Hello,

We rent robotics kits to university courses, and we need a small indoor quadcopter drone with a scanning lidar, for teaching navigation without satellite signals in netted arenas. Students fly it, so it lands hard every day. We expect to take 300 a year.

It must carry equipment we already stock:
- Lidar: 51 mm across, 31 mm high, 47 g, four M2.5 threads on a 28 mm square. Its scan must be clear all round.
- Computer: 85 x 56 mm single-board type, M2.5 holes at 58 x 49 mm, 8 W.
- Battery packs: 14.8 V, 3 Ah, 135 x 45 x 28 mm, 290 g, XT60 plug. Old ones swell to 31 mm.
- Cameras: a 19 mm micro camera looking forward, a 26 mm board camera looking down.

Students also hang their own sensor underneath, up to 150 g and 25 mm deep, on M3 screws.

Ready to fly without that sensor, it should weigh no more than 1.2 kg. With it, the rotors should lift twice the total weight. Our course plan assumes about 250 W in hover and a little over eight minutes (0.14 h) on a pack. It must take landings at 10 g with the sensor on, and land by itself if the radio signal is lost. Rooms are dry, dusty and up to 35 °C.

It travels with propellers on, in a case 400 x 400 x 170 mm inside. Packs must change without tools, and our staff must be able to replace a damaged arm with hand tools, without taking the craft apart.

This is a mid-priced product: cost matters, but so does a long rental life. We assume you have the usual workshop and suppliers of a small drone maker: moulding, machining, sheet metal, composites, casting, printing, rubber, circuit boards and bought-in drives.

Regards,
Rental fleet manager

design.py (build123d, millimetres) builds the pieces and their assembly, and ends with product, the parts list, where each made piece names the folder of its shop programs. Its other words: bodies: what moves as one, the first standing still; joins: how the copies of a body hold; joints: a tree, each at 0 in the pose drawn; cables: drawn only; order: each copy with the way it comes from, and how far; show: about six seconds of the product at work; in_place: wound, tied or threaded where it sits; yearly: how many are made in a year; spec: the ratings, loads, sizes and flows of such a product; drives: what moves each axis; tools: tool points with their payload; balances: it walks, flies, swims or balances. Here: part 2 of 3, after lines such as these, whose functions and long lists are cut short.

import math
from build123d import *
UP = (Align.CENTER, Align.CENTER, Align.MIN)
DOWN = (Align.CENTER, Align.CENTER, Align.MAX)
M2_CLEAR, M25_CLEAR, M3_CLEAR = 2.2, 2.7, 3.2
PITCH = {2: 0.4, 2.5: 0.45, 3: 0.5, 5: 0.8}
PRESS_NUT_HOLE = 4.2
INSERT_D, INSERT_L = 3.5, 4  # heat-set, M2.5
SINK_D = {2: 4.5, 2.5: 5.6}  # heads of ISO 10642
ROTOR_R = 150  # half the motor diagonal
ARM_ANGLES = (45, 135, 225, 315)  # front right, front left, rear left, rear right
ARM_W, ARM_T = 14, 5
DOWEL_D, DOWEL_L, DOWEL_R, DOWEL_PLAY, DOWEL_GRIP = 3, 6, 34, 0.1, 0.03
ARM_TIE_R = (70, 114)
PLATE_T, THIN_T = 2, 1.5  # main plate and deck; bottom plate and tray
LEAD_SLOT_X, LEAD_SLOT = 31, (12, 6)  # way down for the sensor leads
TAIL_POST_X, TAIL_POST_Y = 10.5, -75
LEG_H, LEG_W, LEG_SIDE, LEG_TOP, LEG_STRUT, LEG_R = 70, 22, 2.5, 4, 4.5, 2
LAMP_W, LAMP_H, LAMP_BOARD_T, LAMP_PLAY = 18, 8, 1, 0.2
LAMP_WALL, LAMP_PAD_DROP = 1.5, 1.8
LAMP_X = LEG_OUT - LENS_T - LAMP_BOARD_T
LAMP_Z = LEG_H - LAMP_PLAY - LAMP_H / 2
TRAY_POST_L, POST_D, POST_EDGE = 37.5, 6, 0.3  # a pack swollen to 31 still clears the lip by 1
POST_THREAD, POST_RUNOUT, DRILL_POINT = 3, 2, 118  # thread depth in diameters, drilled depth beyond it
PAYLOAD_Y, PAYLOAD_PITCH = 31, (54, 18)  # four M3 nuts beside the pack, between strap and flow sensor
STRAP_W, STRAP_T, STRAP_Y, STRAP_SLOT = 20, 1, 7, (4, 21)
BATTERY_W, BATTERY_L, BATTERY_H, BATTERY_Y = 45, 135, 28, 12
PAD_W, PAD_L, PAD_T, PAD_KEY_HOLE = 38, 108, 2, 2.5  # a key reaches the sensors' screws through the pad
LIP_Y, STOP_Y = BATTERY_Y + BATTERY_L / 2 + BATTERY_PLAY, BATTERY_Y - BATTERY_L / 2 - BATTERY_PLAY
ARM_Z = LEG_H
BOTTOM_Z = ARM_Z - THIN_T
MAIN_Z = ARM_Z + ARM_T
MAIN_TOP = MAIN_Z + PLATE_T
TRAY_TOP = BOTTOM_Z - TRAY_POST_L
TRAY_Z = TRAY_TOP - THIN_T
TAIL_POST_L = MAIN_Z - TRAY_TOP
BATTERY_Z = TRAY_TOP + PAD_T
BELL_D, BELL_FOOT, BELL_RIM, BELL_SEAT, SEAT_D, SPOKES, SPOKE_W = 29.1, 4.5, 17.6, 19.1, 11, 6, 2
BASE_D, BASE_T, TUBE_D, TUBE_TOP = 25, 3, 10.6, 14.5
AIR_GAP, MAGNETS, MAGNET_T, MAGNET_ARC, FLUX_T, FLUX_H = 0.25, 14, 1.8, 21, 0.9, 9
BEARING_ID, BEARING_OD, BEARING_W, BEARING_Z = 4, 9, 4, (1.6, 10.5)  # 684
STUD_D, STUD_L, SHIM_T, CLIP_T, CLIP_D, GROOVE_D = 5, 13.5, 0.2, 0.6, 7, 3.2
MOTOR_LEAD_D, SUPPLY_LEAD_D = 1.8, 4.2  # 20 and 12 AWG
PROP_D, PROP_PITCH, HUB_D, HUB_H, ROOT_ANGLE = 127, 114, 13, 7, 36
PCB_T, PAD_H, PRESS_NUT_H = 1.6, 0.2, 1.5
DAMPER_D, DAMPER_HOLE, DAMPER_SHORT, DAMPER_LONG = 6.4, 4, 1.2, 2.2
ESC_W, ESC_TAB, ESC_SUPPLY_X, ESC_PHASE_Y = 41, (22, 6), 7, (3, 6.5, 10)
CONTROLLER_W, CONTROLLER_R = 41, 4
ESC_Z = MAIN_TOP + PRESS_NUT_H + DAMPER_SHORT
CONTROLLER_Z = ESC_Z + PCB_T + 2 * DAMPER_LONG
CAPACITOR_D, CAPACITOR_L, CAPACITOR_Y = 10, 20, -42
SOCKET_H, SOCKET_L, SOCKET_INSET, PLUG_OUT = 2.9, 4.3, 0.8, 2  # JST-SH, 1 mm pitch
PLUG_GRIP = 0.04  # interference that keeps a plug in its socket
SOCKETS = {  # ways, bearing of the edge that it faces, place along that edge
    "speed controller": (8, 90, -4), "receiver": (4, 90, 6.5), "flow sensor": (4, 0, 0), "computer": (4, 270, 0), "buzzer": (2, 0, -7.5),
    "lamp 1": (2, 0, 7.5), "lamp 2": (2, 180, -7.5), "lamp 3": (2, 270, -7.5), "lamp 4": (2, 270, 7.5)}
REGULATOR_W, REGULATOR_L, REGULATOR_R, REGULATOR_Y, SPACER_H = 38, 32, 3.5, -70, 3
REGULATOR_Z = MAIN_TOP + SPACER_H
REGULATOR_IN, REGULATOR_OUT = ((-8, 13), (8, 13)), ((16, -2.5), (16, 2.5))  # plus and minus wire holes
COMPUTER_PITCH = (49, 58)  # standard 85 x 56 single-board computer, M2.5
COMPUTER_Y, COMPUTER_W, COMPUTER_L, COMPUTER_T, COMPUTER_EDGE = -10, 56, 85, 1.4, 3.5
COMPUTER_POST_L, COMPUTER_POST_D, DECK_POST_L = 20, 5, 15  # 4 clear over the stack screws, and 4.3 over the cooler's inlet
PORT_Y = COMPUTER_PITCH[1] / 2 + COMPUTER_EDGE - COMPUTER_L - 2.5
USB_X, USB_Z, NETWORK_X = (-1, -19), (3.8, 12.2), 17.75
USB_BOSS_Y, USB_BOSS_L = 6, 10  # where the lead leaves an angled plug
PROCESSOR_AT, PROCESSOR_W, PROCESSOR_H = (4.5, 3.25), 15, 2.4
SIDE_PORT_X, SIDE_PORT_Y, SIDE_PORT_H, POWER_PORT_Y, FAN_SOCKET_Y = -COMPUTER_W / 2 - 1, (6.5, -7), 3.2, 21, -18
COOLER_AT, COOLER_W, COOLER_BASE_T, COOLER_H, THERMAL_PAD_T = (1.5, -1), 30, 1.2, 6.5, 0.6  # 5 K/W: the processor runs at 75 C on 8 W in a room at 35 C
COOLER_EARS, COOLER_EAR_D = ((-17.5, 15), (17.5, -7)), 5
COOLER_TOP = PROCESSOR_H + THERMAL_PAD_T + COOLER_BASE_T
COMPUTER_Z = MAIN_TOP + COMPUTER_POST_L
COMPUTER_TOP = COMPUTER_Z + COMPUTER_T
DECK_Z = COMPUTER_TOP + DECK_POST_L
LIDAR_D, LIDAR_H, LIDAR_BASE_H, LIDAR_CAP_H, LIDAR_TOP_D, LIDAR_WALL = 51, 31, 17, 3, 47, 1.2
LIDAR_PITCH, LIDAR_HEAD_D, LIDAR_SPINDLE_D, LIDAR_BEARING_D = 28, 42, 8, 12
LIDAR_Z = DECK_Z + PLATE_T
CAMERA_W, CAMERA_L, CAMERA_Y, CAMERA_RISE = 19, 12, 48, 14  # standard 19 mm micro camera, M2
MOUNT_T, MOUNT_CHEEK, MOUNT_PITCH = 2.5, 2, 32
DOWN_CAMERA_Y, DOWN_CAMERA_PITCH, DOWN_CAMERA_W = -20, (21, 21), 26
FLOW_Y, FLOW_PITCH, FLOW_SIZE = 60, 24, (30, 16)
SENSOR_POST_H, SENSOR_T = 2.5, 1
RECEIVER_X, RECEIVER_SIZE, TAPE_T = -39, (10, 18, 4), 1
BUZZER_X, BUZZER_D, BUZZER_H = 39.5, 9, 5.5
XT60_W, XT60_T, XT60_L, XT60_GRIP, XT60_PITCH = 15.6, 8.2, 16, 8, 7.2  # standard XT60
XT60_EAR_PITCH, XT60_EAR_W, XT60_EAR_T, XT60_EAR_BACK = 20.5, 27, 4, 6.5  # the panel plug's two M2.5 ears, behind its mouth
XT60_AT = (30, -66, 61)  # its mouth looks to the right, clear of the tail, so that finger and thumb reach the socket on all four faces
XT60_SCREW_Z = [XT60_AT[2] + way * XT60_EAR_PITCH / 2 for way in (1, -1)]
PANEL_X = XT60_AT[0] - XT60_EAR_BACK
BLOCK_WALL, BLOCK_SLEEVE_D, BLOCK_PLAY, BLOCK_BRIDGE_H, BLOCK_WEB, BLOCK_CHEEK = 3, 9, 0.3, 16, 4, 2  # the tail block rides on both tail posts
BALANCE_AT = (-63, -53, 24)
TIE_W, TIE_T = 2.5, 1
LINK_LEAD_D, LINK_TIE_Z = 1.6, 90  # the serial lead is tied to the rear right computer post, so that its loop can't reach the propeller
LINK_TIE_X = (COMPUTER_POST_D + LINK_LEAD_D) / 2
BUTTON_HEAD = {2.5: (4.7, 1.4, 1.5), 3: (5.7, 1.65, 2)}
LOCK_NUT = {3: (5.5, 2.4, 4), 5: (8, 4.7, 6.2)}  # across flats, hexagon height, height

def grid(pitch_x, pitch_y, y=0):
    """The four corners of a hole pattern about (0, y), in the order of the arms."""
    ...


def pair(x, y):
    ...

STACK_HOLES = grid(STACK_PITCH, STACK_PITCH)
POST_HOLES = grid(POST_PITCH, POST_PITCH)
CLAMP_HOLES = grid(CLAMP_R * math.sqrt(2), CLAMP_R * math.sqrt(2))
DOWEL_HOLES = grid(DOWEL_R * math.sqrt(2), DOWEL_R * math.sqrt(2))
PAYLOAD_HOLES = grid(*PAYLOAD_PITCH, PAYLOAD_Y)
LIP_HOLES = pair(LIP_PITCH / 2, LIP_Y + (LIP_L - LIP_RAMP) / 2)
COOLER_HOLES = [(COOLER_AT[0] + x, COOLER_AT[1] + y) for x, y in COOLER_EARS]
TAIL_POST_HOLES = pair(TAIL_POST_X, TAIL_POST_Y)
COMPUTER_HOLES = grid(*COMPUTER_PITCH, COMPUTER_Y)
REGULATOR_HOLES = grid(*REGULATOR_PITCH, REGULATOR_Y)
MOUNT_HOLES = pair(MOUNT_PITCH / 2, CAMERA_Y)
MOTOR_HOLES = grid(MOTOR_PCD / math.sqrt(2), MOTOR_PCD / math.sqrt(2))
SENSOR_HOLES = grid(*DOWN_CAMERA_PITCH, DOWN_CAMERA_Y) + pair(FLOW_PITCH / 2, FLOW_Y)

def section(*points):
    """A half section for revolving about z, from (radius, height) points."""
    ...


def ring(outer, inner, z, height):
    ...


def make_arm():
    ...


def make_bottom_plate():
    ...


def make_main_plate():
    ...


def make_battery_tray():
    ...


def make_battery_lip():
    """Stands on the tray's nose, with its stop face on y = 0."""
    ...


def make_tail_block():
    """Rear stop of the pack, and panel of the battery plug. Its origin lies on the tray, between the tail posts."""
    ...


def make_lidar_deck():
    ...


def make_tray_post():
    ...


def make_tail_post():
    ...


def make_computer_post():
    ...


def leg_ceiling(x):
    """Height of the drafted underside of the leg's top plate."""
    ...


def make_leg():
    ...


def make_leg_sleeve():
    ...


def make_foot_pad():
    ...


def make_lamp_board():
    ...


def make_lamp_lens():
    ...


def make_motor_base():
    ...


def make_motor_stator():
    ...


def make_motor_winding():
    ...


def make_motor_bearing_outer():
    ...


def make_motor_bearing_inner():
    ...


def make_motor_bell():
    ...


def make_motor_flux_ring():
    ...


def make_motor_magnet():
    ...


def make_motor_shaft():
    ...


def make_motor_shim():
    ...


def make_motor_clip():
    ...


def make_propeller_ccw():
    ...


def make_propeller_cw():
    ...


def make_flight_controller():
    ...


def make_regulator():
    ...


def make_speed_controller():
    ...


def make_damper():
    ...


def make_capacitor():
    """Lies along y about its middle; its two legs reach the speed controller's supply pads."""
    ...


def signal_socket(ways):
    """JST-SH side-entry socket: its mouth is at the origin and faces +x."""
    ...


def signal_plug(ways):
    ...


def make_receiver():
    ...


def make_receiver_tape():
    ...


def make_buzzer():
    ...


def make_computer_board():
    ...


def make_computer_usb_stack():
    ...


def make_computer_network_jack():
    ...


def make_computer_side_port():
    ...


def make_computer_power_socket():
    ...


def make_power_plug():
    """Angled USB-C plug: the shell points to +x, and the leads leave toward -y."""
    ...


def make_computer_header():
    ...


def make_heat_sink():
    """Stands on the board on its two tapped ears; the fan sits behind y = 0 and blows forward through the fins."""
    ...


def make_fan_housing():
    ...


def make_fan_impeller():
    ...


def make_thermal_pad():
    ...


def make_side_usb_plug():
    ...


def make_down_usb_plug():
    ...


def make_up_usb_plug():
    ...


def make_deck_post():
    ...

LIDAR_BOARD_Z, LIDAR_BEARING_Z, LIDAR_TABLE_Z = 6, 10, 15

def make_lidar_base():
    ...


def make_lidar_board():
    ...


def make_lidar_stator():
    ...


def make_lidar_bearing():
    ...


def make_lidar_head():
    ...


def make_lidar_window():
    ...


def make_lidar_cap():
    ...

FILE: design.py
# ---------------------------------------------------------------- cameras and flow sensor


def make_camera_mount():
    with BuildPart() as mount:
        with BuildSketch():
            SlotCenterToCenter(MOUNT_PITCH, CAMERA_L - 2)
        extrude(amount=MOUNT_T)
        with BuildSketch(Plane.YZ.offset(CAMERA_W / 2)):
            Rectangle(CAMERA_L - 2, CAMERA_RISE, align=(Align.CENTER, Align.MIN))
            with Locations((0, CAMERA_RISE)):
                Circle(CAMERA_L / 2 - 1)
                Circle(M2_CLEAR / 2 + 0.1, mode=Mode.SUBTRACT)
        cheek = extrude(amount=MOUNT_CHEEK)
        mirror(cheek, Plane.YZ)
        with Locations(*pair(MOUNT_PITCH / 2, 0)):
            Hole(M3_CLEAR / 2 + 0.1)
    return mount.part


def make_forward_camera():
    with BuildPart() as camera:
        Box(CAMERA_W, CAMERA_L, CAMERA_W)
        fillet(camera.edges().filter_by(Axis.Y), 2)
        for d, length in ((12, 6), (14, 12)):  # M12 lens
            with BuildSketch(Plane.XZ.offset(-CAMERA_L / 2 - length + 6)):
                Circle(d / 2)
            extrude(amount=-6)
        with Locations(Plane.XZ.offset(-CAMERA_L / 2 - 12)):
            Cylinder(4.5, 1.6, mode=Mode.SUBTRACT)
        with Locations(*pair(CAMERA_W / 2, 0)):
            Cylinder(1, 8, rotation=(0, 90, 0), mode=Mode.SUBTRACT)
    return camera.part


def sensor_board(size, posts):
    """A board that hangs under z = 0 on its own tapped M2 posts."""
    with BuildPart() as board:
        with BuildSketch(Plane.XY.offset(-SENSOR_POST_H)):
            RectangleRounded(*size, 2)
        extrude(amount=-SENSOR_T)
        with Locations(*posts):
            Cylinder(2, SENSOR_POST_H, align=DOWN)
            Hole(1)
    return board.part


def make_down_camera():
    with BuildPart() as camera:
        add(sensor_board((DOWN_CAMERA_W, DOWN_CAMERA_W), grid(*DOWN_CAMERA_PITCH)))
        with Locations((0, 0, -SENSOR_POST_H - SENSOR_T)):
            Box(10, 10, 3.5, align=DOWN)
            Cylinder(4, 6.5, align=DOWN)
            with Locations((0, SOCKET_L / 2 - DOWN_CAMERA_W / 2)):
                Box(6, SOCKET_L, SOCKET_H, align=DOWN)
    return camera.part


def make_flow_sensor():
    with BuildPart() as sensor:
        add(sensor_board(FLOW_SIZE, pair(FLOW_PITCH / 2, 0)))
        with Locations((0, 0, -SENSOR_POST_H - SENSOR_T)):
            with Locations((-4, 2)):
                Cylinder(3.5, 5, align=DOWN)  # flow lens
            with Locations((5, 2)):
                Box(4.5, 7, 2.5, align=DOWN)  # laser rangefinder
            with Locations((0, SOCKET_L / 2 - FLOW_SIZE[1] / 2)):
                Box(6, SOCKET_L, SOCKET_H, align=DOWN)
    return sensor.part


# ---------------------------------------------------------------- battery, plugs and ties


def make_battery():
    with BuildPart() as battery:
        Box(BATTERY_W, BATTERY_L, BATTERY_H, align=UP)
        fillet(battery.edges(), 2.5)
    return battery.part


def make_battery_pad():
    with BuildPart() as pad:
        with BuildSketch():
            with Locations((0, BATTERY_Y)):
                RectangleRounded(PAD_W, PAD_L, 4)
            with Locations(*SENSOR_HOLES):
                Circle(PAD_KEY_HOLE / 2, mode=Mode.SUBTRACT)
        extrude(amount=PAD_T)
    return pad.part


def make_battery_strap():
    high = BATTERY_Z + BATTERY_H - TRAY_Z
    with BuildPart() as strap:
        with BuildSketch(Plane.XZ):
            with Locations((0, high / 2)):
                RectangleRounded(BATTERY_W + 2 * STRAP_T, high + 2 * STRAP_T, STRAP_T + 0.3)
                RectangleRounded(BATTERY_W, high, 0.3, mode=Mode.SUBTRACT)
        extrude(amount=STRAP_W / 2, both=True)
        with Locations((-BATTERY_W / 2 - STRAP_T, 0, high / 2)):
            Box(2, STRAP_W + 4, 9, align=(Align.MAX, Align.CENTER, Align.CENTER))  # buckle
    return strap.part


def xt60_outline(inset):
    with BuildSketch(Plane.YZ, mode=Mode.PRIVATE) as outline:
        Rectangle(XT60_T - 2 * inset, XT60_W - 2 * inset)
        chamfer(outline.vertices().group_by(Axis.Y)[0], 2.6 - inset)  # the key
    return outline.sketch


def make_xt60_male():
    with BuildPart() as plug:
        extrude(xt60_outline(0), amount=XT60_L, dir=(-1, 0, 0))
        with BuildSketch(Plane.YZ.offset(-XT60_EAR_BACK)):
            RectangleRounded(XT60_T, XT60_EAR_W, 3)
            with GridLocations(0, XT60_EAR_PITCH, 1, 2):
                Circle(1.25, mode=Mode.SUBTRACT)
        extrude(amount=-XT60_EAR_T)
        extrude(xt60_outline(0.8), amount=XT60_GRIP, dir=(-1, 0, 0), mode=Mode.SUBTRACT)
    return plug.part


def make_xt60_female():
    with BuildPart() as plug:
        extrude(xt60_outline(0), amount=XT60_GRIP, dir=(1, 0, 0))
        extrude(xt60_outline(0.8 - PLUG_GRIP / 2), amount=XT60_GRIP, dir=(-1, 0, 0))
    return plug.part


def make_balance_plug():
    """JST-XH, five ways; its wires enter at the origin from -x."""
    with BuildPart() as plug:
        Box(7.5, 13.3, 4.1, align=(Align.MIN, Align.CENTER, Align.CENTER))
        Box(1, 14.8, 5.7, align=(Align.MIN, Align.CENTER, Align.CENTER))
        with Locations((7.5, 0, 0)):
            with GridLocations(0, 2.5, 1, 5):
                Box(6, 1, 1, mode=Mode.SUBTRACT)
    return plug.part


def make_arm_tie():
    """Round the arm and the leads on it; the arm runs along x."""
    w, top = ARM_W / 2, ARM_T + MOTOR_LEAD_D + 0.1
    with BuildPart() as tie:
        with BuildSketch(Plane.YZ):
            inside = Polygon((-w, 0), (w, 0), (w, ARM_T), (w - 2, top), (2 - w, top), (-w, ARM_T), align=None)
            offset(amount=TIE_T)
            add(inside, mode=Mode.SUBTRACT)
        extrude(amount=TIE_W / 2, both=True)
        with Locations((0, 0, -TIE_T / 2)):
            Box(4.7, 5, 3.6, align=DOWN)
    return tie.part


def make_capacitor_tie():
    r, low = CAPACITOR_D / 2, CAPACITOR_D / 2 + PLATE_T
    with BuildPart() as tie:
        with BuildSketch(Plane.XZ):
            for grow, mode in ((TIE_T, Mode.ADD), (0, Mode.SUBTRACT)):
                Circle(r + grow, mode=mode)
                Rectangle(2 * (r + grow), low + grow, align=(Align.CENTER, Align.MAX), mode=mode)
        extrude(amount=TIE_W / 2, both=True)
        with Locations((0, 0, -low - TIE_T / 2)):
            Box(5, 4.7, 3.6, align=DOWN)
    return tie.part


def make_post_tie():
    """Round a computer post and the lead that runs up its +x side."""
    large, small = COMPUTER_POST_D / 2, LINK_LEAD_D / 2 + 0.1
    slant = math.asin((large - small) / LINK_TIE_X)
    with BuildPart() as tie:
        with BuildSketch():
            for grow, mode in ((TIE_T, Mode.ADD), (0, Mode.SUBTRACT)):
                flank = [(x + (r + grow) * math.sin(slant), (r + grow) * math.cos(slant)) for x, r in ((0, large), (LINK_TIE_X, small))]
                Polygon(*[(x, -y) for x, y in flank], *reversed(flank), align=None, mode=mode)
                Circle(large + grow, mode=mode)
                with Locations((LINK_TIE_X, 0)):
                    Circle(small + grow, mode=mode)
        extrude(amount=TIE_W / 2, both=True)
        with Locations((0, -large - TIE_T / 2)):
            Box(5, 3.6, 4.7, align=(Align.CENTER, Align.MAX, Align.CENTER))
    return tie.part


# ---------------------------------------------------------------- fasteners


def key_socket(top, across):
    with BuildSketch(Plane.XY.offset(top), mode=Mode.PRIVATE) as socket:
        RegularPolygon(across / 2, 6, major_radius=False)
    return socket.sketch


def make_button_screw(d, length):
    head, high, key = BUTTON_HEAD[d]
    with BuildPart() as screw:
        with BuildSketch(Plane.XZ):
            with BuildLine():
                Polyline((0.42 * head / 2, high), (0, high), (0, -length), (0.4 * d, -length), (d / 2, 0.1 * d - length), (d / 2, 0), (head / 2, 0), (head / 2, 0.15 * high))
                RadiusArc((head / 2, 0.15 * high), (0.42 * head / 2, high), -0.55 * head)
            make_face()
        revolve(axis=Axis.Z)
        extrude(key_socket(high, key), amount=-0.6 * high, mode=Mode.SUBTRACT)
    return screw.part


def make_cap_screw(d, length, head, key):
    with BuildPart() as screw:
        revolve(section((0, -length), (0.4 * d, -length), (d / 2, 0.1 * d - length), (d / 2, 0), (head / 2, 0), (head / 2, 0.9 * d), (head / 2 - 0.1 * d, d), (0, d)), Axis.Z)
        extrude(key_socket(d, key), amount=-0.55 * d, mode=Mode.SUBTRACT)
    return screw.part


def make_countersunk_screw(d, length, key):
    with BuildPart() as screw:
        revolve(section((0, -length), (0.4 * d, -length), (d / 2, 0.1 * d - length), (d / 2, (d - SINK_D[d]) / 2), (SINK_D[d] / 2, 0), (0, 0)), Axis.Z)
        extrude(key_socket(0, key), amount=-0.4 * d, mode=Mode.SUBTRACT)
    return screw.part


def make_lock_nut(d):
    across, hexagon, high = LOCK_NUT[d]
    with BuildPart() as nut:
        extrude(key_socket(0, across), amount=hexagon)
        Cylinder(0.47 * across, high, align=UP)
        fillet(nut.edges().filter_by(GeomType.CIRCLE).sort_by(Axis.Z)[-1], 0.07 * across)
        Hole(d / 2)
    return nut.part


def make_press_nut(d):
    with BuildPart() as nut:
        Cylinder(3.15, PRESS_NUT_H, align=UP)
        Cylinder(PRESS_NUT_HOLE / 2, 0.9, align=DOWN)
        Hole(d / 2)
    return nut.part


def make_dowel():
    with BuildPart() as dowel:
        Cylinder(DOWEL_D / 2, DOWEL_L, align=UP)
        chamfer(dowel.edges().filter_by(GeomType.CIRCLE), 0.1 * DOWEL_D)
    return dowel.part


def make_insert():
    with BuildPart() as insert:
        revolve(ring(INSERT_D, 2.5, -INSERT_L, INSERT_L), Axis.Z)
    return insert.part


def make_spacer():
    with BuildPart() as spacer:
        revolve(ring(5, M25_CLEAR, 0, SPACER_H), Axis.Z)
    return spacer.part


# ---------------------------------------------------------------- places

ARMS = [Rot(0, 0, angle) for angle in ARM_ANGLES]
TIPS = [arm * Pos(ROTOR_R, 0, 0) for arm in ARMS]
MOTORS = [tip * Pos(0, 0, MAIN_Z) for tip in TIPS]
FLIP = Rot(180, 0, 0)
COMPUTER = Pos(0, COMPUTER_Y, COMPUTER_TOP)
COOLER = COMPUTER * Pos(*COOLER_AT)
FAN = COOLER * Pos(0, -COOLER_W / 2, COOLER_TOP)
FAN_SOCKET = COMPUTER * Pos(SOCKET_INSET - COMPUTER_W / 2, FAN_SOCKET_Y) * Rot(0, 0, 180)
POWER_PLUG = COMPUTER * Pos(SIDE_PORT_X, POWER_PORT_Y, SIDE_PORT_H / 2)
LIDAR = Pos(0, COMPUTER_Y, LIDAR_Z)
CAMERA = Pos(0, CAMERA_Y, MAIN_TOP + CAMERA_RISE)
CAPACITOR = Pos(0, CAPACITOR_Y, MAIN_TOP + CAPACITOR_D / 2)
POST_TIE = Pos(*COMPUTER_HOLES[3], LINK_TIE_Z)
BALANCE = Pos(*BALANCE_AT) * Rot(0, 0, -50) * Rot(0, 25, 0)


def at(places, z, turn=Rot()):
    return [Pos(x, y, z) * turn for x, y in places]


def socket_place(name, z=CONTROLLER_Z + PCB_T):
    _, bearing, along = SOCKETS[name]
    return Rot(0, 0, bearing) * Pos(CONTROLLER_W / 2 - SOCKET_INSET, along, z)


def socket_places(ways):
    return [socket_place(name) for name in SOCKETS if SOCKETS[name][0] == ways]


ESC_SOCKET = socket_place("speed controller", ESC_Z + PCB_T)

if __name__ == "__main__":
    arm, leg, foot_pad, lamp_board, lamp_lens, arm_tie = make_arm(), make_leg(), make_foot_pad(), make_lamp_board(), make_lamp_lens(), make_arm_tie()
    tray_post, tail_post, computer_post, deck_post = make_tray_post(), make_tail_post(), make_computer_post(), make_deck_post()
    motor_base, stator, winding, bell, flux_ring = make_motor_base(), make_motor_stator(), make_motor_winding(), make_motor_bell(), make_motor_flux_ring()
    magnet, shaft, shim, clip = make_motor_magnet(), make_motor_shaft(), make_motor_shim(), make_motor_clip()
    outer_ring, inner_ring, propeller_ccw, propeller_cw = make_motor_bearing_outer(), make_motor_bearing_inner(), make_propeller_ccw(), make_propeller_cw()
    damper, spacer, usb_stack, video_port, side_plug = make_damper(), make_spacer(), make_computer_usb_stack(), make_computer_side_port(), make_side_usb_plug()
    sockets, plugs = {n: signal_socket(n) for n in (2, 4, 8)}, {n: signal_plug(n) for n in (2, 4, 8)}
    stack_screw, arm_screw, clamp_screw, post_screw = [make_button_screw(3, length) for length in (18, 16, 12, 8)]
    deck_screw, regulator_screw, flush_screw = make_button_screw(2.5, 6), make_button_screw(2.5, 10), make_countersunk_screw(2.5, 8, 1.5)
    motor_screw, camera_screw, sensor_screw = make_cap_screw(3, 12, 5.5, 2.5), make_cap_screw(2, 5, 3.8, 1.5), make_countersunk_screw(2, 5, 1.3)
    press_nut, small_press_nut, stack_nut, propeller_nut = make_press_nut(3), make_press_nut(2.5), make_lock_nut(3), make_lock_nut(5)
    dowel, insert, sleeve, lamp = make_dowel(), make_insert(), make_leg_sleeve(), Pos(LAMP_X, 0, LAMP_Z) * Location(Plane.YZ)
    assembly = Compound(children=[
        Pos(0, 0, BOTTOM_Z) * make_bottom_plate(),  # Bottom plate-1
        *[place * dowel for place in at(DOWEL_HOLES, BOTTOM_Z)],  # Dowel
        *[place * Pos(0, 0, ARM_Z) * arm for place in ARMS],  # Arm
        Pos(0, 0, MAIN_Z) * make_main_plate(),  # Main plate-1
        *[place * press_nut for place in at(STACK_HOLES, MAIN_TOP) + at(MOUNT_HOLES, MAIN_Z, FLIP) + at(CLAMP_HOLES, BOTTOM_Z, FLIP) + at(PAYLOAD_HOLES, TRAY_TOP)],  # Press nut M3
        *[place * small_press_nut for place in at(REGULATOR_HOLES, MAIN_Z, FLIP)],  # Press nut M2.5
        *[place * stack_screw for place in at(STACK_HOLES, MAIN_Z, FLIP)],  # Stack screw, thread lock
        *[place * arm_screw for place in at(POST_HOLES, MAIN_TOP)],  # Arm screw, thread lock
        *[place * clamp_screw for place in at(CLAMP_HOLES, MAIN_TOP)],  # Outer arm screw, thread lock
        *[place * tray_post for place in at(POST_HOLES, TRAY_TOP)],  # Tray post
        *[place * tail_post for place in at(TAIL_POST_HOLES, TRAY_TOP)],  # Tail post
        Pos(0, 0, TRAY_Z) * make_battery_tray(),  # Battery tray-1
        Pos(0, TAIL_POST_Y, TRAY_TOP) * make_tail_block(),  # Tail block-1
        Pos(0, LIP_Y, TRAY_TOP) * make_battery_lip(),  # Battery lip-1
        *[place * insert for place in at(LIP_HOLES, TRAY_TOP, FLIP)],  # Insert
        *[place * deck_screw for place in at(LIP_HOLES, TRAY_Z, FLIP)],  # Lip screw, nylon patch
        *[place * post_screw for place in at(POST_HOLES + TAIL_POST_HOLES, TRAY_Z, FLIP) + at(TAIL_POST_HOLES, MAIN_TOP) + at(MOUNT_HOLES, MAIN_TOP + MOUNT_T)],  # Post screw, thread lock
        *[tip * leg for tip in TIPS],  # Leg
        *[tip * Pos(x, y, LEG_H) * sleeve for tip in TIPS for x, y in MOTOR_HOLES],  # Leg sleeve
        *[tip * foot_pad for tip in TIPS],  # Foot pad
        *[tip * lamp * lamp_board for tip in TIPS],  # Lamp board
        *[tip * lamp * Pos(0, 0, LAMP_BOARD_T) * lamp_lens for tip in TIPS],  # Lamp lens
        *[tip * Pos(x, y, min(leg_ceiling(x), LEG_H - LEG_TOP)) * FLIP * motor_screw for tip in TIPS for x, y in MOTOR_HOLES],  # Motor screw, thread lock
        *[place * Pos(r, 0, ARM_Z) * arm_tie for place in ARMS for r in ARM_TIE_R],  # Arm tie
        *[motor * motor_base for motor in MOTORS],  # Motor base
        *[motor * stator for motor in MOTORS],  # Motor stator
        *[motor * winding for motor in MOTORS],  # Motor winding
        *[motor * Pos(0, 0, z) * outer_ring for motor in MOTORS for z in BEARING_Z],  # Motor bearing outer ring
        *[motor * Pos(0, 0, z) * inner_ring for motor in MOTORS for z in BEARING_Z],  # Motor bearing inner ring
        *[motor * bell for motor in MOTORS],  # Motor bell
        *[motor * flux_ring for motor in MOTORS],  # Motor flux ring
        *[motor * Rot(0, 0, k * 360 / MAGNETS) * magnet for motor in MOTORS for k in range(MAGNETS)],  # Motor magnet
        *[motor * shaft for motor in MOTORS],  # Motor shaft
        *[motor * shim for motor in MOTORS],  # Motor shim
        *[motor * clip for motor in MOTORS],  # Motor clip
        *[motor * Pos(0, 0, BELL_SEAT) * propeller_ccw for motor in MOTORS[0::2]],  # Propeller CCW
        *[motor * Pos(0, 0, BELL_SEAT) * propeller_cw for motor in MOTORS[1::2]],  # Propeller CW
        *[motor * Pos(0, 0, BELL_SEAT + HUB_H) * propeller_nut for motor in MOTORS],  # Propeller nut
        Pos(0, 0, ESC_Z) * make_speed_controller(),  # Speed controller-1
        Pos(0, 0, CONTROLLER_Z) * make_flight_controller(),  # Flight controller-1
        *[place * damper for place in at(STACK_HOLES, ESC_Z - DAMPER_SHORT) + at(STACK_HOLES, CONTROLLER_Z + PCB_T + DAMPER_SHORT, FLIP)],  # Damper
        *[place * stack_nut for place in at(STACK_HOLES, CONTROLLER_Z + PCB_T + DAMPER_SHORT)],  # Stack nut
        CAPACITOR * make_capacitor(),  # Capacitor-1
        CAPACITOR * make_capacitor_tie(),  # Capacitor tie-1
        *[place * sockets[2] for place in socket_places(2)],  # Socket 2-way
        *[place * sockets[4] for place in socket_places(4) + [FAN_SOCKET]],  # Socket 4-way
        *[place * sockets[8] for place in socket_places(8) + [ESC_SOCKET]],  # Socket 8-way
        *[place * plugs[2] for place in socket_places(2)],  # Plug 2-way
        *[place * plugs[4] for place in socket_places(4) + [FAN_SOCKET]],  # Plug 4-way
        *[place * plugs[8] for place in socket_places(8) + [ESC_SOCKET]],  # Plug 8-way
        Pos(0, REGULATOR_Y, REGULATOR_Z) * make_regulator(),  # Regulator-1
        *[place * spacer for place in at(REGULATOR_HOLES, MAIN_TOP)],  # Spacer
        *[place * regulator_screw for place in at(REGULATOR_HOLES, REGULATOR_Z + PCB_T)],  # Regulator screw, thread lock
        Pos(RECEIVER_X, 0, MAIN_TOP) * make_receiver_tape(),  # Receiver tape-1
        Pos(RECEIVER_X, 0, MAIN_TOP + TAPE_T) * make_receiver(),  # Receiver-1
        Pos(BUZZER_X, 0, MAIN_TOP) * make_buzzer(),  # Buzzer-1
        Pos(0, CAMERA_Y, MAIN_TOP) * make_camera_mount(),  # Camera mount-1
        CAMERA * make_forward_camera(),  # Forward camera-1
        *[CAMERA * Rot(0, 90 * way, 0) * Pos(0, 0, CAMERA_W / 2 + MOUNT_CHEEK) * camera_screw for way in (1, -1)],  # Camera screw, nylon patch
        *[place * sensor_screw for place in at(SENSOR_HOLES, TRAY_TOP)],  # Sensor screw, thread lock
        Pos(0, DOWN_CAMERA_Y, TRAY_Z) * make_down_camera(),  # Down camera-1
        Pos(0, FLOW_Y, TRAY_Z) * make_flow_sensor(),  # Flow sensor-1
        *[place * computer_post for place in at(COMPUTER_HOLES, MAIN_TOP)],  # Computer post
        POST_TIE * make_post_tie(),  # Post tie-1
        *[place * flush_screw for place in at(COMPUTER_HOLES, MAIN_Z, FLIP)],  # Flush screw, thread lock
        Pos(0, COMPUTER_Y, COMPUTER_Z) * make_computer_board(),  # Computer board-1
        *[COMPUTER * Pos(x, PORT_Y) * usb_stack for x in USB_X],  # Computer USB sockets
        COMPUTER * Pos(NETWORK_X, PORT_Y) * make_computer_network_jack(),  # Computer network jack-1
        *[COMPUTER * Pos(SIDE_PORT_X, y) * video_port for y in SIDE_PORT_Y],  # Computer side port
        COMPUTER * Pos(SIDE_PORT_X, POWER_PORT_Y) * make_computer_power_socket(),  # Computer power socket-1
        COMPUTER * Pos(COMPUTER_PITCH[0] / 2, 0) * make_computer_header(),  # Computer header-1
        POWER_PLUG * make_power_plug(),  # Power plug-1
        COMPUTER * Pos(*PROCESSOR_AT, PROCESSOR_H) * make_thermal_pad(),  # Thermal pad-1
        COOLER * make_heat_sink(),  # Heat sink-1
        FAN * make_fan_housing(),  # Fan housing-1
        FAN * make_fan_impeller(),  # Fan impeller-1
        *[COMPUTER * place * deck_screw for place in at(COOLER_HOLES, -COMPUTER_T, FLIP)],  # Cooler screw, nylon patch
        *[COMPUTER * Pos(USB_X[0], PORT_Y, z) * side_plug for z in USB_Z],  # Side USB plug
        COMPUTER * Pos(USB_X[1], PORT_Y, USB_Z[0]) * make_down_usb_plug(),  # Down USB plug-1
        COMPUTER * Pos(USB_X[1], PORT_Y, USB_Z[1]) * make_up_usb_plug(),  # Up USB plug-1
        *[place * deck_post for place in at(COMPUTER_HOLES, COMPUTER_TOP)],  # Deck post
        Pos(0, COMPUTER_Y, DECK_Z) * make_lidar_deck(),  # Lidar deck-1
        *[place * deck_screw for place in at(COMPUTER_HOLES, LIDAR_Z) + at(grid(LIDAR_PITCH, LIDAR_PITCH, COMPUTER_Y), DECK_Z, FLIP)],  # Deck screw, nylon patch
        LIDAR * make_lidar_base(),  # Lidar base-1
        LIDAR * make_lidar_board(),  # Lidar board-1
        LIDAR * make_lidar_stator(),  # Lidar stator-1
        LIDAR * make_lidar_bearing(),  # Lidar bearing-1
        LIDAR * make_lidar_head(),  # Lidar head-1
        LIDAR * make_lidar_window(),  # Lidar window-1
        LIDAR * make_lidar_cap(),  # Lidar cap-1
        Pos(0, 0, TRAY_TOP) * make_battery_pad(),  # Battery pad-1
        Pos(0, BATTERY_Y, BATTERY_Z) * make_battery(),  # Battery-1
        Pos(0, STRAP_Y, TRAY_Z) * make_battery_strap(),  # Battery strap-1
        Pos(*XT60_AT) * make_xt60_male(),  # XT60 plug-1
        *[Pos(PANEL_X + BLOCK_WALL, XT60_AT[1], z) * Rot(0, 90, 0) * deck_screw for z in XT60_SCREW_Z],  # Plug screw, nylon patch
        Pos(*XT60_AT) * make_xt60_female(),  # XT60 socket-1
        BALANCE * make_balance_plug(),  # Balance plug-1
    ])


# ---------------------------------------------------------------- leads

# Twin, four-core and USB leads are each drawn as one round cable
BEND = 12  # widest bend of a lead, in diameters
PHASE_GAP = 0.1
PAD_Z, PAD_Y = ESC_Z + PCB_T + PAD_H, -ESC_W / 2 - ESC_TAB[1] / 2
PLUG_Z = CONTROLLER_Z + PCB_T + SOCKET_H / 2
SENSOR_Z = TRAY_Z - SENSOR_POST_H - SENSOR_T - SOCKET_H / 2


def point(place, x=0, y=0, z=0):
    return tuple((place * Pos(x, y, z)).position)


def lead(d, finish, *corners):
    """A lead on the frame: straight runs from corner to corner, each corner rounded as widely as its runs allow."""
    p = [Vector(q) for q in corners]
    runs = [b - a for a, b in zip(p, p[1:])]
    turn = [0, *[math.tan(math.radians(a.get_angle(b)) / 2) for a, b in zip(runs, runs[1:])], 0]
    room = [min(run.length / (a + b), BEND * d) for run, a, b in zip(runs, turn, turn[1:])]
    marks = [(p[0], runs[0])]
    for k in range(1, len(runs)):
        reach = min(room[k - 1], room[k]) * turn[k]
        marks += [(p[k] - runs[k - 1].normalized() * reach, runs[k - 1]), (p[k] + runs[k].normalized() * reach, runs[k])]
    marks.append((p[-1], runs[-1]))
    marks = [mark for mark, after in zip(marks, marks[1:]) if (mark[0] - after[0]).length > 0.6] + marks[-1:]
    return {"d": d, "finish": finish, "through": [["frame", [round(v, 2) for v in q], [round(v, 3) for v in way.normalized()]] for q, way in marks]}


def out_of(name, length):
    """The first run from the plug of that name on the flight controller."""
    return [point(socket_place(name), PLUG_OUT + x, 0, SOCKET_H / 2) for x in (0, length)]


def arm_leads():
    """Three phases and the lamp lead of each arm, laid out for the front right one and mirrored to the others."""
    lie, lamp, leads = MAIN_Z + MOTOR_LEAD_D / 2, LAMP_Z - LAMP_PAD_DROP, []
    on_arm = lambda *points: [point(ARMS[0], *p) for p in points]
    for k, (sx, sy) in enumerate(grid(2, 2)):
        here = lambda *points: [(sx * x, sy * y, z) for x, y, z in points]
        for n, y in enumerate(ESC_PHASE_Y):
            t, pad = (n - 1) * (MOTOR_LEAD_D + PHASE_GAP), PAD_Z + MOTOR_LEAD_D / 2
            leads.append(lead(MOTOR_LEAD_D, "black silicone", *here(
                *on_arm((ROTOR_R - 8.5, t, MAIN_Z + 3.6), (ROTOR_R - 22, t, lie), (66, t, lie), (58, t - 6, MAIN_TOP + 1.6)),
                (40.5 - 2 * n, 27, MAIN_TOP + 1.6), (31 - 1.6 * n, y, pad), (ESC_W / 2 - 2, y, pad))))
        detour = [(34, 23, PLUG_Z - 3)] if sy > 0 else [(34, 25.5, PLUG_Z - 4), (21, 28.7, PLUG_Z - 2)]
        leads.append(lead(1.2, "black pvc", *here(
            *on_arm((ROTOR_R + LAMP_X, 0, lamp), (ROTOR_R - 16, 0, lamp), (ROTOR_R - 23, 10, ARM_Z - 1), (ROTOR_R - 27, 8, MAIN_Z + 2), (ROTOR_R - 31, 3.6, lie),
                    (67, 3.6, lie), (59, 0, MAIN_TOP + 3), (52, -5, MAIN_TOP + 4)), *detour), *out_of(f"lamp {k + 1}", 7)[::-1]))
    return leads


def stack_lead():
    """Battery voltage, ground, current, telemetry and four motor signals."""
    rise = CONTROLLER_Z - ESC_Z
    return [lead(0.8, finish + " pvc", *[point(ESC_SOCKET, PLUG_OUT + x, way - 3.5, SOCKET_H / 2 + z) for x, z in ((0, 0), (rise / 2, 0), (rise / 2, rise), (0, rise))])
            for way, finish in enumerate(("red", "black", "green", "orange", "grey", "purple", "red", "blue"))]


def supply_leads():
    (x, y, z), rear, top, pad = XT60_AT, BATTERY_Y - BATTERY_L / 2, REGULATOR_Z + PCB_T, PAD_Z + SUPPLY_LEAD_D / 2
    plus, minus, back, low, pack_top = z + XT60_PITCH / 2, z - XT60_PITCH / 2, x - XT60_L, BATTERY_Z + 3.5, BATTERY_Z + BATTERY_H - 2
    red, black = "#7a1c24 silicone", "black silicone"
    (u, v), (_, w) = [(u, REGULATOR_Y + v) for u, v in REGULATOR_OUT]
    plug_x, plug_y, plug_z = point(POWER_PLUG, -USB_BOSS_Y, -USB_BOSS_L)
    return [
        lead(SUPPLY_LEAD_D, red, (11.5, rear, low), (11.5, -75, low), (46, -75, low), (36, -30, 19), (51, -38, 59), (51, y, plus), (x + XT60_GRIP, y, plus)),
        lead(SUPPLY_LEAD_D, black, (16, rear, low), (16, -68, low), (42, -68, low), (42, -40, 32), (53, -40, 58), (53, y, minus), (x + XT60_GRIP, y, minus)),
        lead(SUPPLY_LEAD_D, red, (back, y, plus), (-38, y, plus), (-37, -53, 86), (-15, -45, pad), (-ESC_SUPPLY_X, PAD_Y, pad)),
        lead(SUPPLY_LEAD_D, black, (back, y, minus), (-43, y, minus), (-41, -62, 91), (-12, -54, 92), (13, -50, 91), (ESC_SUPPLY_X, PAD_Y, pad)),
        *[lead(1.2, finish, (-14, rear, pack_top - 1.2 * k), (-14, rear - 4.5, pack_top - 1.2 * k), (-33, rear - 2, 56.5 - 2 * k), point(BALANCE, -10, 4.5 - 2.25 * k, 2), point(BALANCE, 0, 5 - 2.5 * k))
          for k, finish in enumerate(("#c8384a pvc",) * 4 + ("black pvc",))],  # balance lead
        *[lead(1.6, finish, (u, REGULATOR_Y + v, top), (u, REGULATOR_Y + v, top + 6), (1.6 * u, -33, top + 7), (1.25 * u, PAD_Y, PAD_Z + 0.9))
          for (u, v), finish in zip(REGULATOR_IN, (red, black))],
        lead(1.8, "#5a1a26 silicone", (u, v, top), (u, v, 92), (-10, -80, 92), (-34, -80, 97), (-34, -20, plug_z - 1), (plug_x, plug_y, plug_z - 1)),
        lead(1.8, black, (u, w, top), (u, w, 94), (-10, -80, 94), (-34, -80, 99), (-34, -20, plug_z + 1), (plug_x, plug_y, plug_z + 1))]

def signal_leads():
    receiver, nose, port = MAIN_TOP + TAPE_T + RECEIVER_SIZE[2] / 2, RECEIVER_SIZE[1] / 2, COMPUTER_Y + PORT_Y - USB_BOSS_Y
    (low, high), boss, socket = [COMPUTER_TOP + z for z in USB_Z], USB_X[0] + USB_BOSS_L, point(LIDAR, 0, -1 - LIDAR_D / 2, 3.5)
    return [
        lead(1.6, "black pvc", *out_of("receiver", 6.5), (RECEIVER_X + 2, 29.5, PLUG_Z + 2), (RECEIVER_X, 17, receiver), (RECEIVER_X, nose, receiver)),
        *[lead(0.8, "grey pvc", (RECEIVER_X + x, nose, receiver), *rest)
          for x, *rest in ((-4, (-46, 27, 82), (-51, 31, 95)), (-2, (-41, 16, receiver), (-40, 22, 93), (-31, 44, 95)))],  # aerials
        lead(1.2, "black pvc", *out_of("buzzer", 7), (BUZZER_X - 3.5, -2.8, MAIN_TOP + 4)),
        lead(1.6, "black pvc", *out_of("flow sensor", 8), (LEAD_SLOT_X, 3.5, BOTTOM_Z), (41, 8, SENSOR_Z - 1), (38, 46, SENSOR_Z), (0, 45, SENSOR_Z), (0, FLOW_Y - FLOW_SIZE[1] / 2, SENSOR_Z)),
        lead(LINK_LEAD_D, "black pvc", *out_of("computer", 10.7), (33, -27, PLUG_Z), (46, -14, PLUG_Z - 1), (55, -27, PLUG_Z),
             *[point(POST_TIE, LINK_TIE_X, 0, z) for z in (-9.5, 3.5)], (32, -49, 103), (40, port, high), (boss, port, high)),
        lead(1.2, "black pvc", point(FAN_SOCKET, PLUG_OUT, 0, SOCKET_H / 2), point(FAN_SOCKET, 6, 0, SOCKET_H / 2), point(FAN_SOCKET, 6, 0, 9), point(FAN, -COOLER_W / 2, -2, COOLER_H / 2)),
        lead(2, "#5a1a26 pvc", socket, (0, -52, socket[2]), (-8, -60, 128), (USB_X[1], port, 128), (USB_X[1], port, high + USB_BOSS_L)),
        lead(2.5, "black pvc", (boss, port, low), (26, port, low), (34, -63, 100), (34, -20, 92), (34, 31, 90), (4, 32.5, 89), (4, CAMERA_Y - CAMERA_L / 2, 89)),
        lead(2.5, "#178f9c pvc", (USB_X[1], port, low - USB_BOSS_L), (USB_X[1], port, low - USB_BOSS_L - 4.8), (-27, -74, MAIN_TOP + 2), (-25, -75, 44), (-7, -59, TRAY_TOP + 1.5),
             (0, -46, SENSOR_Z), (0, DOWN_CAMERA_Y - DOWN_CAMERA_W / 2, SENSOR_Z))]


# ---------------------------------------------------------------- product


def copies(name, first, last=None):
    return [f"{name}-{n}" for n in (range(first, last + 1) if last else [first])]


def of_motor(k, **counts):
    return [c for name, n in counts.items() for c in copies("Motor " + name.replace("_", " "), k * n + 1, k * n + n)]


def fixed_part(k):
    return of_motor(k, base=1, stator=1, winding=1, bearing_outer_ring=2)


def turning_part(k):
    return of_motor(k, bell=1, flux_ring=1, magnet=MAGNETS, shaft=1, shim=1, clip=1, bearing_inner_ring=2)


def thread(d, start, end, male=False):
    return {"male": male, "d": d, "pitch": PITCH[d], "from": list(start), "to": list(end)}


def tapped(d, places, z0, z1):
    return [thread(d, (x, y, z0), (x, y, z1)) for x, y in places]


def made(folder, material, finish, **more):
    return {"folder": folder, "material": material, "finish": finish, **more}


def bought(name, material, finish, grams, **more):
    return {"bought": name, "material": material, "finish": finish, "grams": grams, **more}


def screw(name):
    return {"bought": name, "finish": "blackened steel"}


def put(names, way=(0, 0, 1), travel=30):
    return {"put": names if isinstance(names, list) else [names], "from": [round(v, 4) for v in way], "travel": travel}


def tied(names):
    return {"put": names, "in_place": "tied"}


def post_threads(d, length):
    deep = POST_THREAD * d
    return [thread(d, (0, 0, 0), (0, 0, deep)), thread(d, (0, 0, length), (0, 0, length - deep))]


ALLOY, ANODISED, BELOW = "aluminium 6061-T6", "black anodised", (0, 0, -1)
MOTOR = "brushless outrunner motor 2207, 2450 KV, shaft 5, 16.8 V 40 A, sensorless"
LIDAR_UNIT = "360 degree scanning lidar, 12 m, 5 V 0.9 W, with brushless motor and angle encoder"
COMPUTER_UNIT = "single-board computer 85 x 56, 4 GB, with WiFi, 5 V 8 W"
COOLER_UNIT = "active cooler for an 85 x 56 computer: heat sink and blower fan 30 x 30 x 6.5 with brushless motor, 5 V 0.5 W, 1.8 m3/h"
ROTORS = ["front right rotor", "front left rotor", "rear left rotor", "rear right rotor"]
PROPELLERS = ["Propeller CCW-1", "Propeller CW-1", "Propeller CCW-2", "Propeller CW-2"]
LIDAR_PARTS = [f"Lidar {part}-1" for part in ("base", "board", "stator", "bearing", "head", "window", "cap")]
COMPUTER_PARTS = ["Computer board-1", *copies("Computer USB sockets", 1, 2), "Computer network jack-1", *copies("Computer side port", 1, 2), "Computer power socket-1", "Computer header-1"]
COOLER_PARTS = ["Heat sink-1", "Fan housing-1", "Fan impeller-1"]
USB_PLUGS = [*copies("Side USB plug", 1, 2), "Down USB plug-1", "Up USB plug-1"]
CONTROLLER_SOCKETS = [f"{n}-way-{k + 1}" for n in (2, 4, 8) for k in range(len(socket_places(n)))]
PLUG_WAYS = [tuple(place.x_axis.direction) for n in (2, 4, 8) for place in socket_places(n)]


def fly(seconds, *turns, **more):
    return {"move": {name: 360 * n for name, n in zip([*ROTORS, "lidar scan", "cooling fan"], turns)}, "seconds": seconds, **more}


product = {
    "name": "Indoor research quadcopter drone with lidar",
    "yearly": 300,
    "pieces": {
        "Arm": made("arm", "aluminium 7075-T6", ANODISED),
        "Bottom plate": made("bottom_plate", ALLOY, ANODISED),
        "Main plate": made("main_plate", ALLOY, ANODISED),
        "Battery tray": made("battery_tray", ALLOY, ANODISED),
        "Lidar deck": made("lidar_deck", "phenolic laminate", "#1c1c1e plastic"),
        "Tail block": made("tail_block", "PA12", "black plastic"),
        "Battery lip": made("battery_lip", "PA12", "black plastic"),
        "Tray post": made("tray_post", ALLOY, ANODISED, threads=post_threads(3, TRAY_POST_L)),
        "Tail post": made("tail_post", ALLOY, ANODISED, threads=post_threads(3, TAIL_POST_L)),
        "Computer post": made("computer_post", ALLOY, ANODISED, threads=post_threads(2.5, COMPUTER_POST_L)),
        "Leg": made("leg", "PA6-GF30", "black plastic"),
        "Foot pad": made("foot_pad", "rubber EPDM", "black rubber"),
        "Lamp board": made("lamp_board", "FR4", "white plastic"),
        "Lamp lens": made("lamp_lens", "PC", "#19b5b0 plastic"),
        "Camera mount": made("camera_mount", "PA12", "black plastic"),
        "Flight controller": made("flight_controller", "FR4", "black plastic"),
        "Regulator": made("regulator", "FR4", "black plastic"),
        "Battery pad": made("battery_pad", "rubber EPDM", "black rubber"),
        "Motor base": bought(MOTOR, "aluminium 7075", "black anodised", 3.6, threads=tapped(3, MOTOR_HOLES, 0, BASE_T)),
        "Motor stator": bought(MOTOR, "silicon steel", "dark green paint", 7.2),
        "Motor winding": bought(MOTOR, "copper", "#4a2a1a paint", 5.6),
        "Motor bearing outer ring": bought(MOTOR, "bearing steel", "steel", 0.6),
        "Motor bearing inner ring": bought(MOTOR, "bearing steel", "steel", 0.3),
        "Motor bell": bought(MOTOR, "aluminium 7075", "black anodised", 3.6),
        "Motor flux ring": bought(MOTOR, "steel", "steel", 4.6),
        "Motor magnet": bought(MOTOR, "neodymium", "nickel", 0.35),
        "Motor shaft": bought(MOTOR, "titanium alloy", "blackened steel", 1.8, threads=[thread(STUD_D, (0, 0, BELL_SEAT), (0, 0, BELL_SEAT + STUD_L), male=True)]),
        "Motor shim": bought(MOTOR, "brass", "brass", 0.02),
        "Motor clip": bought(MOTOR, "spring steel", "blackened steel", 0.1),
        "Propeller CCW": bought("propeller 5 x 4.5, two blades, anticlockwise, bore 5", "PC", "clear", 3.5),
        "Propeller CW": bought("propeller 5 x 4.5, two blades, clockwise, bore 5", "PC", "clear", 3.5),
        "Propeller nut": screw("ISO7040 M5"),
        "Speed controller": bought("4-in-1 brushless speed controller (ESC), 45 A a channel, 16.8 V, 30.5 mm holes", "FR4", "black plastic", 15),
        "Capacitor": bought("low-ESR electrolytic capacitor 1000 uF 35 V, 10 x 20", "aluminium", "black plastic", 3),
        "Damper": bought("silicone stack grommet M3 for a 4 mm hole", "silicone", "#1f8fd0 rubber", 0.1),
        **{f"Socket {n}-way": bought(f"JST-SH socket, {n} ways, side entry", "PA6", "ivory plastic", 0.03 * n) for n in (2, 4, 8)},
        **{f"Plug {n}-way": bought(f"JST-SH plug, {n} ways, on its lead", "PA6", "white plastic", 0.02 * n) for n in (2, 4, 8)},
        "Receiver": bought("2.4 GHz radio receiver, serial output, 5 V, sleeved, with two aerials", "FR4", "black plastic", 2),
        "Receiver tape": bought("double-sided foam tape, 1 mm", "foam", "dark grey foam", 0.1),
        "Buzzer": bought("active buzzer 5 V 30 mA, 9 x 5.5, with leads", "PBT", "black plastic", 0.8),
        "Forward camera": bought("USB micro camera 19 x 19, M12 lens, 5 V 1 W", "ABS", "black plastic", 9,
                                 threads=[thread(2, (x, 0, 0), (0.6 * x, 0, 0)) for x, _ in pair(CAMERA_W / 2, 0)]),
        "Down camera": bought("USB board camera 26 x 26, 5 V 1 W", "FR4", "black plastic", 6, threads=tapped(2, grid(*DOWN_CAMERA_PITCH), 0, -SENSOR_POST_H - SENSOR_T)),
        "Flow sensor": bought("optical flow and laser height sensor module, serial, 5 V 0.5 W", "FR4", "black plastic", 4.5,
                              threads=tapped(2, pair(FLOW_PITCH / 2, 0), 0, -SENSOR_POST_H - SENSOR_T)),
        "Computer board": bought(COMPUTER_UNIT, "FR4", "#0e2f20 plastic", 24),
        "Computer USB sockets": bought(COMPUTER_UNIT, "steel", "blackened steel", 6),
        "Computer network jack": bought(COMPUTER_UNIT, "steel", "blackened steel", 5),
        "Computer side port": bought(COMPUTER_UNIT, "steel", "blackened steel", 0.6),
        "Computer power socket": bought(COMPUTER_UNIT, "steel", "blackened steel", 0.6),
        "Computer header": bought(COMPUTER_UNIT, "PBT", "black plastic", 3),
        "Heat sink": bought(COOLER_UNIT, "aluminium", "black anodised", 10, threads=tapped(2.5, COOLER_EARS, 0, COOLER_TOP)),
        "Fan housing": bought(COOLER_UNIT, "PBT", "black plastic", 4),
        "Fan impeller": bought(COOLER_UNIT, "PBT", "black plastic", 2),
        "Thermal pad": bought("thermal pad 15 x 15 x 0.75, 3 W/mK, tacky", "silicone", "grey rubber", 0.4),
        "Power plug": bought("side-angled USB-C power plug, 5 A, moulded on 20 AWG leads", "PVC", "black plastic", 3),
        "Side USB plug": bought("side-angled USB-A plug, moulded on its lead", "PVC", "black plastic", 4),
        "Down USB plug": bought("down-angled USB-A plug, moulded on its lead", "PVC", "black plastic", 4),
        "Up USB plug": bought("up-angled USB-A plug, moulded on its lead", "PVC", "black plastic", 4),
        "Deck post": bought("male-female hexagon standoff M2.5 x 15 + 6, 5 across flats, aluminium", "aluminium", "black anodised", 0.9,
                            threads=[thread(2.5, (0, 0, -0.675), (0, 0, -6), male=True), thread(2.5, (0, 0, DECK_POST_L), (0, 0, DECK_POST_L - 5))]),
        "Lidar base": bought(LIDAR_UNIT, "PC", "black plastic", 15, threads=tapped(2.5, grid(LIDAR_PITCH, LIDAR_PITCH), 0, LIDAR_BOARD_Z - 1)),
        "Lidar board": bought(LIDAR_UNIT, "FR4", "green plastic", 6),
        "Lidar stator": bought(LIDAR_UNIT, "copper on silicon steel", "copper", 4),
        "Lidar bearing": bought(LIDAR_UNIT, "bearing steel", "steel", 1.5),
        "Lidar head": bought(LIDAR_UNIT, "PC", "dark grey plastic", 12),
        "Lidar window": bought(LIDAR_UNIT, "PC", "#1d1830 plastic", 4),
        "Lidar cap": bought(LIDAR_UNIT, "PC", "#2c2c2e plastic", 4.5),
        "Battery": bought("lithium-polymer battery pack 4S, 14.8 V, 3 Ah, 44 Wh, 60 C, with balance lead", "pouch cells", "black plastic", 290),
        "Battery strap": bought("hook-and-loop battery strap 20 x 220 with buckle", "fabric", "black fabric", 5, flexible=True),
        "XT60 plug": bought("XT60 panel plug, male, 60 A, with two M2.5 ears, on 12 AWG leads", "PA6", "black plastic", 5,
                            threads=[thread(2.5, (-XT60_EAR_BACK, 0, z), (-XT60_EAR_BACK - XT60_EAR_T, 0, z)) for z, _ in pair(XT60_EAR_PITCH / 2, 0)]),
        "XT60 socket": bought("XT60 socket, female, 60 A, on the battery's 12 AWG leads", "PA6", "black plastic", 4),
        "Balance plug": bought("JST-XH plug, 5 ways, on the battery's balance lead", "PA6", "#d9a05b plastic", 0.6),
        "Arm tie": bought("cable tie 2.5 x 100, nylon, 80 N", "pa66", "black plastic", 0.3, flexible=True),
        "Capacitor tie": bought("cable tie 2.5 x 100, nylon, 80 N", "pa66", "black plastic", 0.3, flexible=True),
        "Post tie": bought("cable tie 2.5 x 100, nylon, 80 N", "pa66", "black plastic", 0.3, flexible=True),
        "Spacer": bought("aluminium round spacer M2.5 x 3, plain, outside 5", "aluminium", "black anodised", 0.11),
        "Leg sleeve": bought("knurled compression limiter for M3, bore 3.2, outside 4.5, 4 long, brass", "brass", "brass", 0.28),
        "Dowel": {"bought": "ISO2338 3x6"},
        "Insert": {"bought": "INSERT M2.5x4"},
        "Press nut M3": {"bought": "CLINCH M3"},
        "Press nut M2.5": {"bought": "CLINCH M2.5"},
        "Stack nut": screw("ISO10511 M3"),
        "Stack screw, thread lock": screw("ISO7380 M3x18"),
        "Arm screw, thread lock": screw("ISO7380 M3x16"),
        "Outer arm screw, thread lock": screw("ISO7380 M3x12"),
        "Post screw, thread lock": screw("ISO7380 M3x8"),
        "Motor screw, thread lock": screw("ISO4762 M3x12"),
        **{f"{name} screw, nylon patch": screw("ISO7380 M2.5x6") for name in ("Deck", "Cooler", "Lip", "Plug")},
        "Regulator screw, thread lock": screw("ISO7380 M2.5x10"),
        "Flush screw, thread lock": screw("ISO10642 M2.5x8"),
        "Camera screw, nylon patch": screw("ISO4762 M2x5"),
        "Sensor screw, thread lock": screw("ISO10642 M2x5")},
    "bodies": {
        "frame": ["Bottom plate-1"],
        **{name: [*turning_part(k), PROPELLERS[k], f"Propeller nut-{k + 1}"] for k, name in enumerate(ROTORS)},
        "lidar head": ["Lidar head-1"],
        "fan impeller": ["Fan impeller-1"]},
    "joins": [
        *[[nut, "Main plate-1", "press"] for nut in copies("Press nut M3", 1, 6) + copies("Press nut M2.5", 1, 4)],
        *[[part, "Bottom plate-1", "press"] for part in copies("Press nut M3", 7, 10) + copies("Dowel", 1, 4)],
        *[[nut, "Battery tray-1", "press"] for nut in copies("Press nut M3", 11, 14)],
        *[[insert, "Battery lip-1", "press"] for insert in copies("Insert", 1, 2)],  # pressed in hot
        *[[f"Leg sleeve-{n + 1}", f"Leg-{n // 4 + 1}", "press"] for n in range(16)],  # pressed in hot
        *[[f"Foot pad-{n}", f"Leg-{n}", "glue"] for n in range(1, 5)],
        *[[f"Arm tie-{n + 1}", f"Arm-{n // 2 + 1}", "tie"] for n in range(8)], ["Post tie-1", "Computer post-4", "tie"],
        *[[f"Socket {name}", "Flight controller-1", "solder"] for name in CONTROLLER_SOCKETS],
        ["Socket 8-way-2", "Speed controller-1", "solder"], ["Socket 4-way-4", "Computer board-1", "solder"],
        # Signal, USB and battery plugs hold by friction and part by hand
        *[[f"Plug {name}", f"Socket {name}", "press"] for name in [*CONTROLLER_SOCKETS, "8-way-2", "4-way-4"]],
        ["Capacitor-1", "Speed controller-1", "solder"], ["Capacitor tie-1", "Capacitor-1", "tie"],
        # The receiver sticks by its tape and the thermal pad by its tack
        ["Receiver tape-1", "Main plate-1", "glue"], ["Receiver-1", "Receiver tape-1", "glue"], ["Buzzer-1", "Main plate-1", "glue"],
        ["Thermal pad-1", "Computer board-1", "glue"], ["Power plug-1", "Computer power socket-1", "press"],
        *[[plug, f"Computer USB sockets-{n // 2 + 1}", "press"] for n, plug in enumerate(USB_PLUGS)],
        *[[part, "Computer board-1", "solder"] for part in COMPUTER_PARTS[1:]],
        # The strap closes by hook and loop round battery and tray, and the capacitor's tie passes through the main plate; tie names only what they bind
        ["Battery pad-1", "Battery tray-1", "glue"], ["Battery strap-1", "Battery-1", "tie"],
        ["XT60 socket-1", "XT60 plug-1", "press"]],
    "joints": [
        *[{"name": name, "type": "hinge", "on": "frame", "moves": name, "at": point(MOTORS[k]), "axis": [0, 0, (-1) ** k]} for k, name in enumerate(ROTORS)],
        {"name": "lidar scan", "type": "hinge", "on": "frame", "moves": "lidar head", "at": point(LIDAR, z=LIDAR_BEARING_Z), "axis": [0, 0, -1]},
        {"name": "cooling fan", "type": "hinge", "on": "frame", "moves": "fan impeller", "at": point(FAN, z=COOLER_H / 2), "axis": [0, 0, 1]}],
    "drives": [  # 3.9 mN m an ampere: 20 A lasting, 40 A at the peak; 28,000 rpm
        *[{"joint": name, "by": [f"Motor stator-{k + 1}", f"Motor bell-{k + 1}"], "rated": 0.08, "peak": 0.15, "speed": 168000} for k, name in enumerate(ROTORS)],
        {"joint": "lidar scan", "by": ["Lidar stator-1", "Lidar head-1"], "rated": 0.002, "peak": 0.005, "speed": 3600},
        {"joint": "cooling fan", "by": ["Fan housing-1", "Fan impeller-1"], "rated": 0.0002, "peak": 0.0004, "speed": 48000}],
    "tools": [{"on": "Battery tray-1", "at": [0, PAYLOAD_Y, TRAY_Z], "payload_kg": 0.15}],
    "balances": True,
    # Rails
    #   14.8 V, 17 A in hover and 60 A at most: battery, XT60, 12 AWG pair to the speed controller; the XT60 is the hard disconnect
    #     four motors at their lasting torque take 56 A from the pack; one may take its peak, but the flight controller reads the speed controller's shunt
    #     and holds the sum to the plug's 60 A, which lifts 25 N, 2.2 times the weight with payload; each channel cuts off a stalled motor
    #     the pack has no cut-off, as it would drop the craft; this rail still lacks its main fuse, which must follow the XT60 plug before students fly; under 14 V the flight controller sounds the buzzer and lands
    #   5 V, 2.3 A lasting and 5 A at the peak: regulator, with a 3 A fuse, fed from the speed controller's pads; it starts at 11.6 V and stops at 10 V, 2.5 V a cell, well under the pack's sag in flight
    #     20 AWG pair to the computer's USB-C socket; the computer feeds lidar, cameras and fan
    #   5 V, 0.4 A and 3.3 V, 0.15 A: flight controller, with a 1 A fuse, fed through the eight-way lead; it feeds receiver, flow sensor, buzzer and lamps
    # Loads
    #   each motor: one 45 A channel of the speed controller, three 20 AWG leads; no encoder or brake, the idle phase is sensed
    #   lidar with its motor and encoder, forward camera, down camera: a USB lead each to the computer; fan: a four-core lead to the computer's fan socket
    #   flow sensor, receiver: four-core serial leads to the flight controller; computer: a USB-to-serial lead; lamps and buzzer: twin leads to its switched outputs
    #   stop: the transmitter's arming switch, through the receiver, ends the four motor signals; on a lost signal the craft first lands by its height sensor
    "cables": [*arm_leads(), *stack_lead(), *supply_leads(), *signal_leads()],
    # Leads go in with their pieces; speed controller and computer are bought with their sockets on, and the battery with its two plugs
    "order": [
        put("Bottom plate-1"), put(copies("Press nut M3", 7, 10), BELOW), put(copies("Dowel", 1, 4)),
        *[put(name) for name in copies("Arm", 1, 4)],
        {"group": "main plate", "steps": [
            put("Main plate-1"), put(copies("Press nut M3", 1, 4)), put(copies("Press nut M3", 5, 6) + copies("Press nut M2.5", 1, 4), BELOW),
            put(copies("Flush screw, thread lock", 1, 4), BELOW), put(copies("Computer post", 1, 4)), put(copies("Stack screw, thread lock", 1, 4), BELOW)]},
        put("@main plate"), put(copies("Outer arm screw, thread lock", 1, 4)),
        put(copies("Arm screw, thread lock", 1, 4)), put(copies("Tray post", 1, 4), BELOW),
        put(copies("Post screw, thread lock", 7, 8)), put(copies("Tail post", 1, 2), BELOW),
        *[step for k in range(4) for step in (
            {"group": f"leg {k + 1}", "steps": [put(f"Leg-{k + 1}"), put(copies("Leg sleeve", 4 * k + 1, 4 * k + 4)), put(f"Lamp board-{k + 1}"), put(f"Lamp lens-{k + 1}")]},
            put(f"@leg {k + 1}", BELOW), put(fixed_part(k) + turning_part(k)), put(copies("Motor screw, thread lock", 4 * k + 1, 4 * k + 4), BELOW, 80))],
        put(copies("Foot pad", 1, 4), BELOW),
        {"group": "speed controller", "steps": [put("Speed controller-1"), put("Socket 8-way-2"), put(copies("Damper", 1, 4), BELOW)]},
        put("@speed controller"), put("Capacitor-1"), tied(["Capacitor tie-1"]), put("Plug 8-way-2", (0, 1, 0), 8),
        {"group": "tail block", "steps": [
            put("Tail block-1"), {"put": ["XT60 plug-1"], "path": [[-XT60_EAR_BACK - 0.5, 0, 0], [0, 0, 30]]}, put(copies("Plug screw, nylon patch", 1, 2), (1, 0, 0), 10)]},
        put("@tail block", BELOW, 50),
        {"group": "flight controller", "steps": [put("Flight controller-1"), put([f"Socket {name}" for name in CONTROLLER_SOCKETS]), put(copies("Damper", 5, 8))]},
        put("@flight controller"), put(copies("Stack nut", 1, 4)),
        *[put(f"Plug {name}", way, 5) for name, way in zip(CONTROLLER_SOCKETS, PLUG_WAYS)],
        put(copies("Spacer", 1, 4)), put("Regulator-1"), put(copies("Regulator screw, thread lock", 1, 4)),
        put("Receiver tape-1"), put("Receiver-1"), put("Buzzer-1"),
        put("Camera mount-1"), put(copies("Post screw, thread lock", 9, 10)), put("Forward camera-1"), put("Camera screw, nylon patch-1", (1, 0, 0), 10), put("Camera screw, nylon patch-2", (-1, 0, 0), 10),
        {"group": "computer", "steps": [
            put(COMPUTER_PARTS), put("Socket 4-way-4"), put("Thermal pad-1"), put(COOLER_PARTS), put(copies("Cooler screw, nylon patch", 1, 2), BELOW), put("Plug 4-way-4", (-1, 0, 0), 5)]},
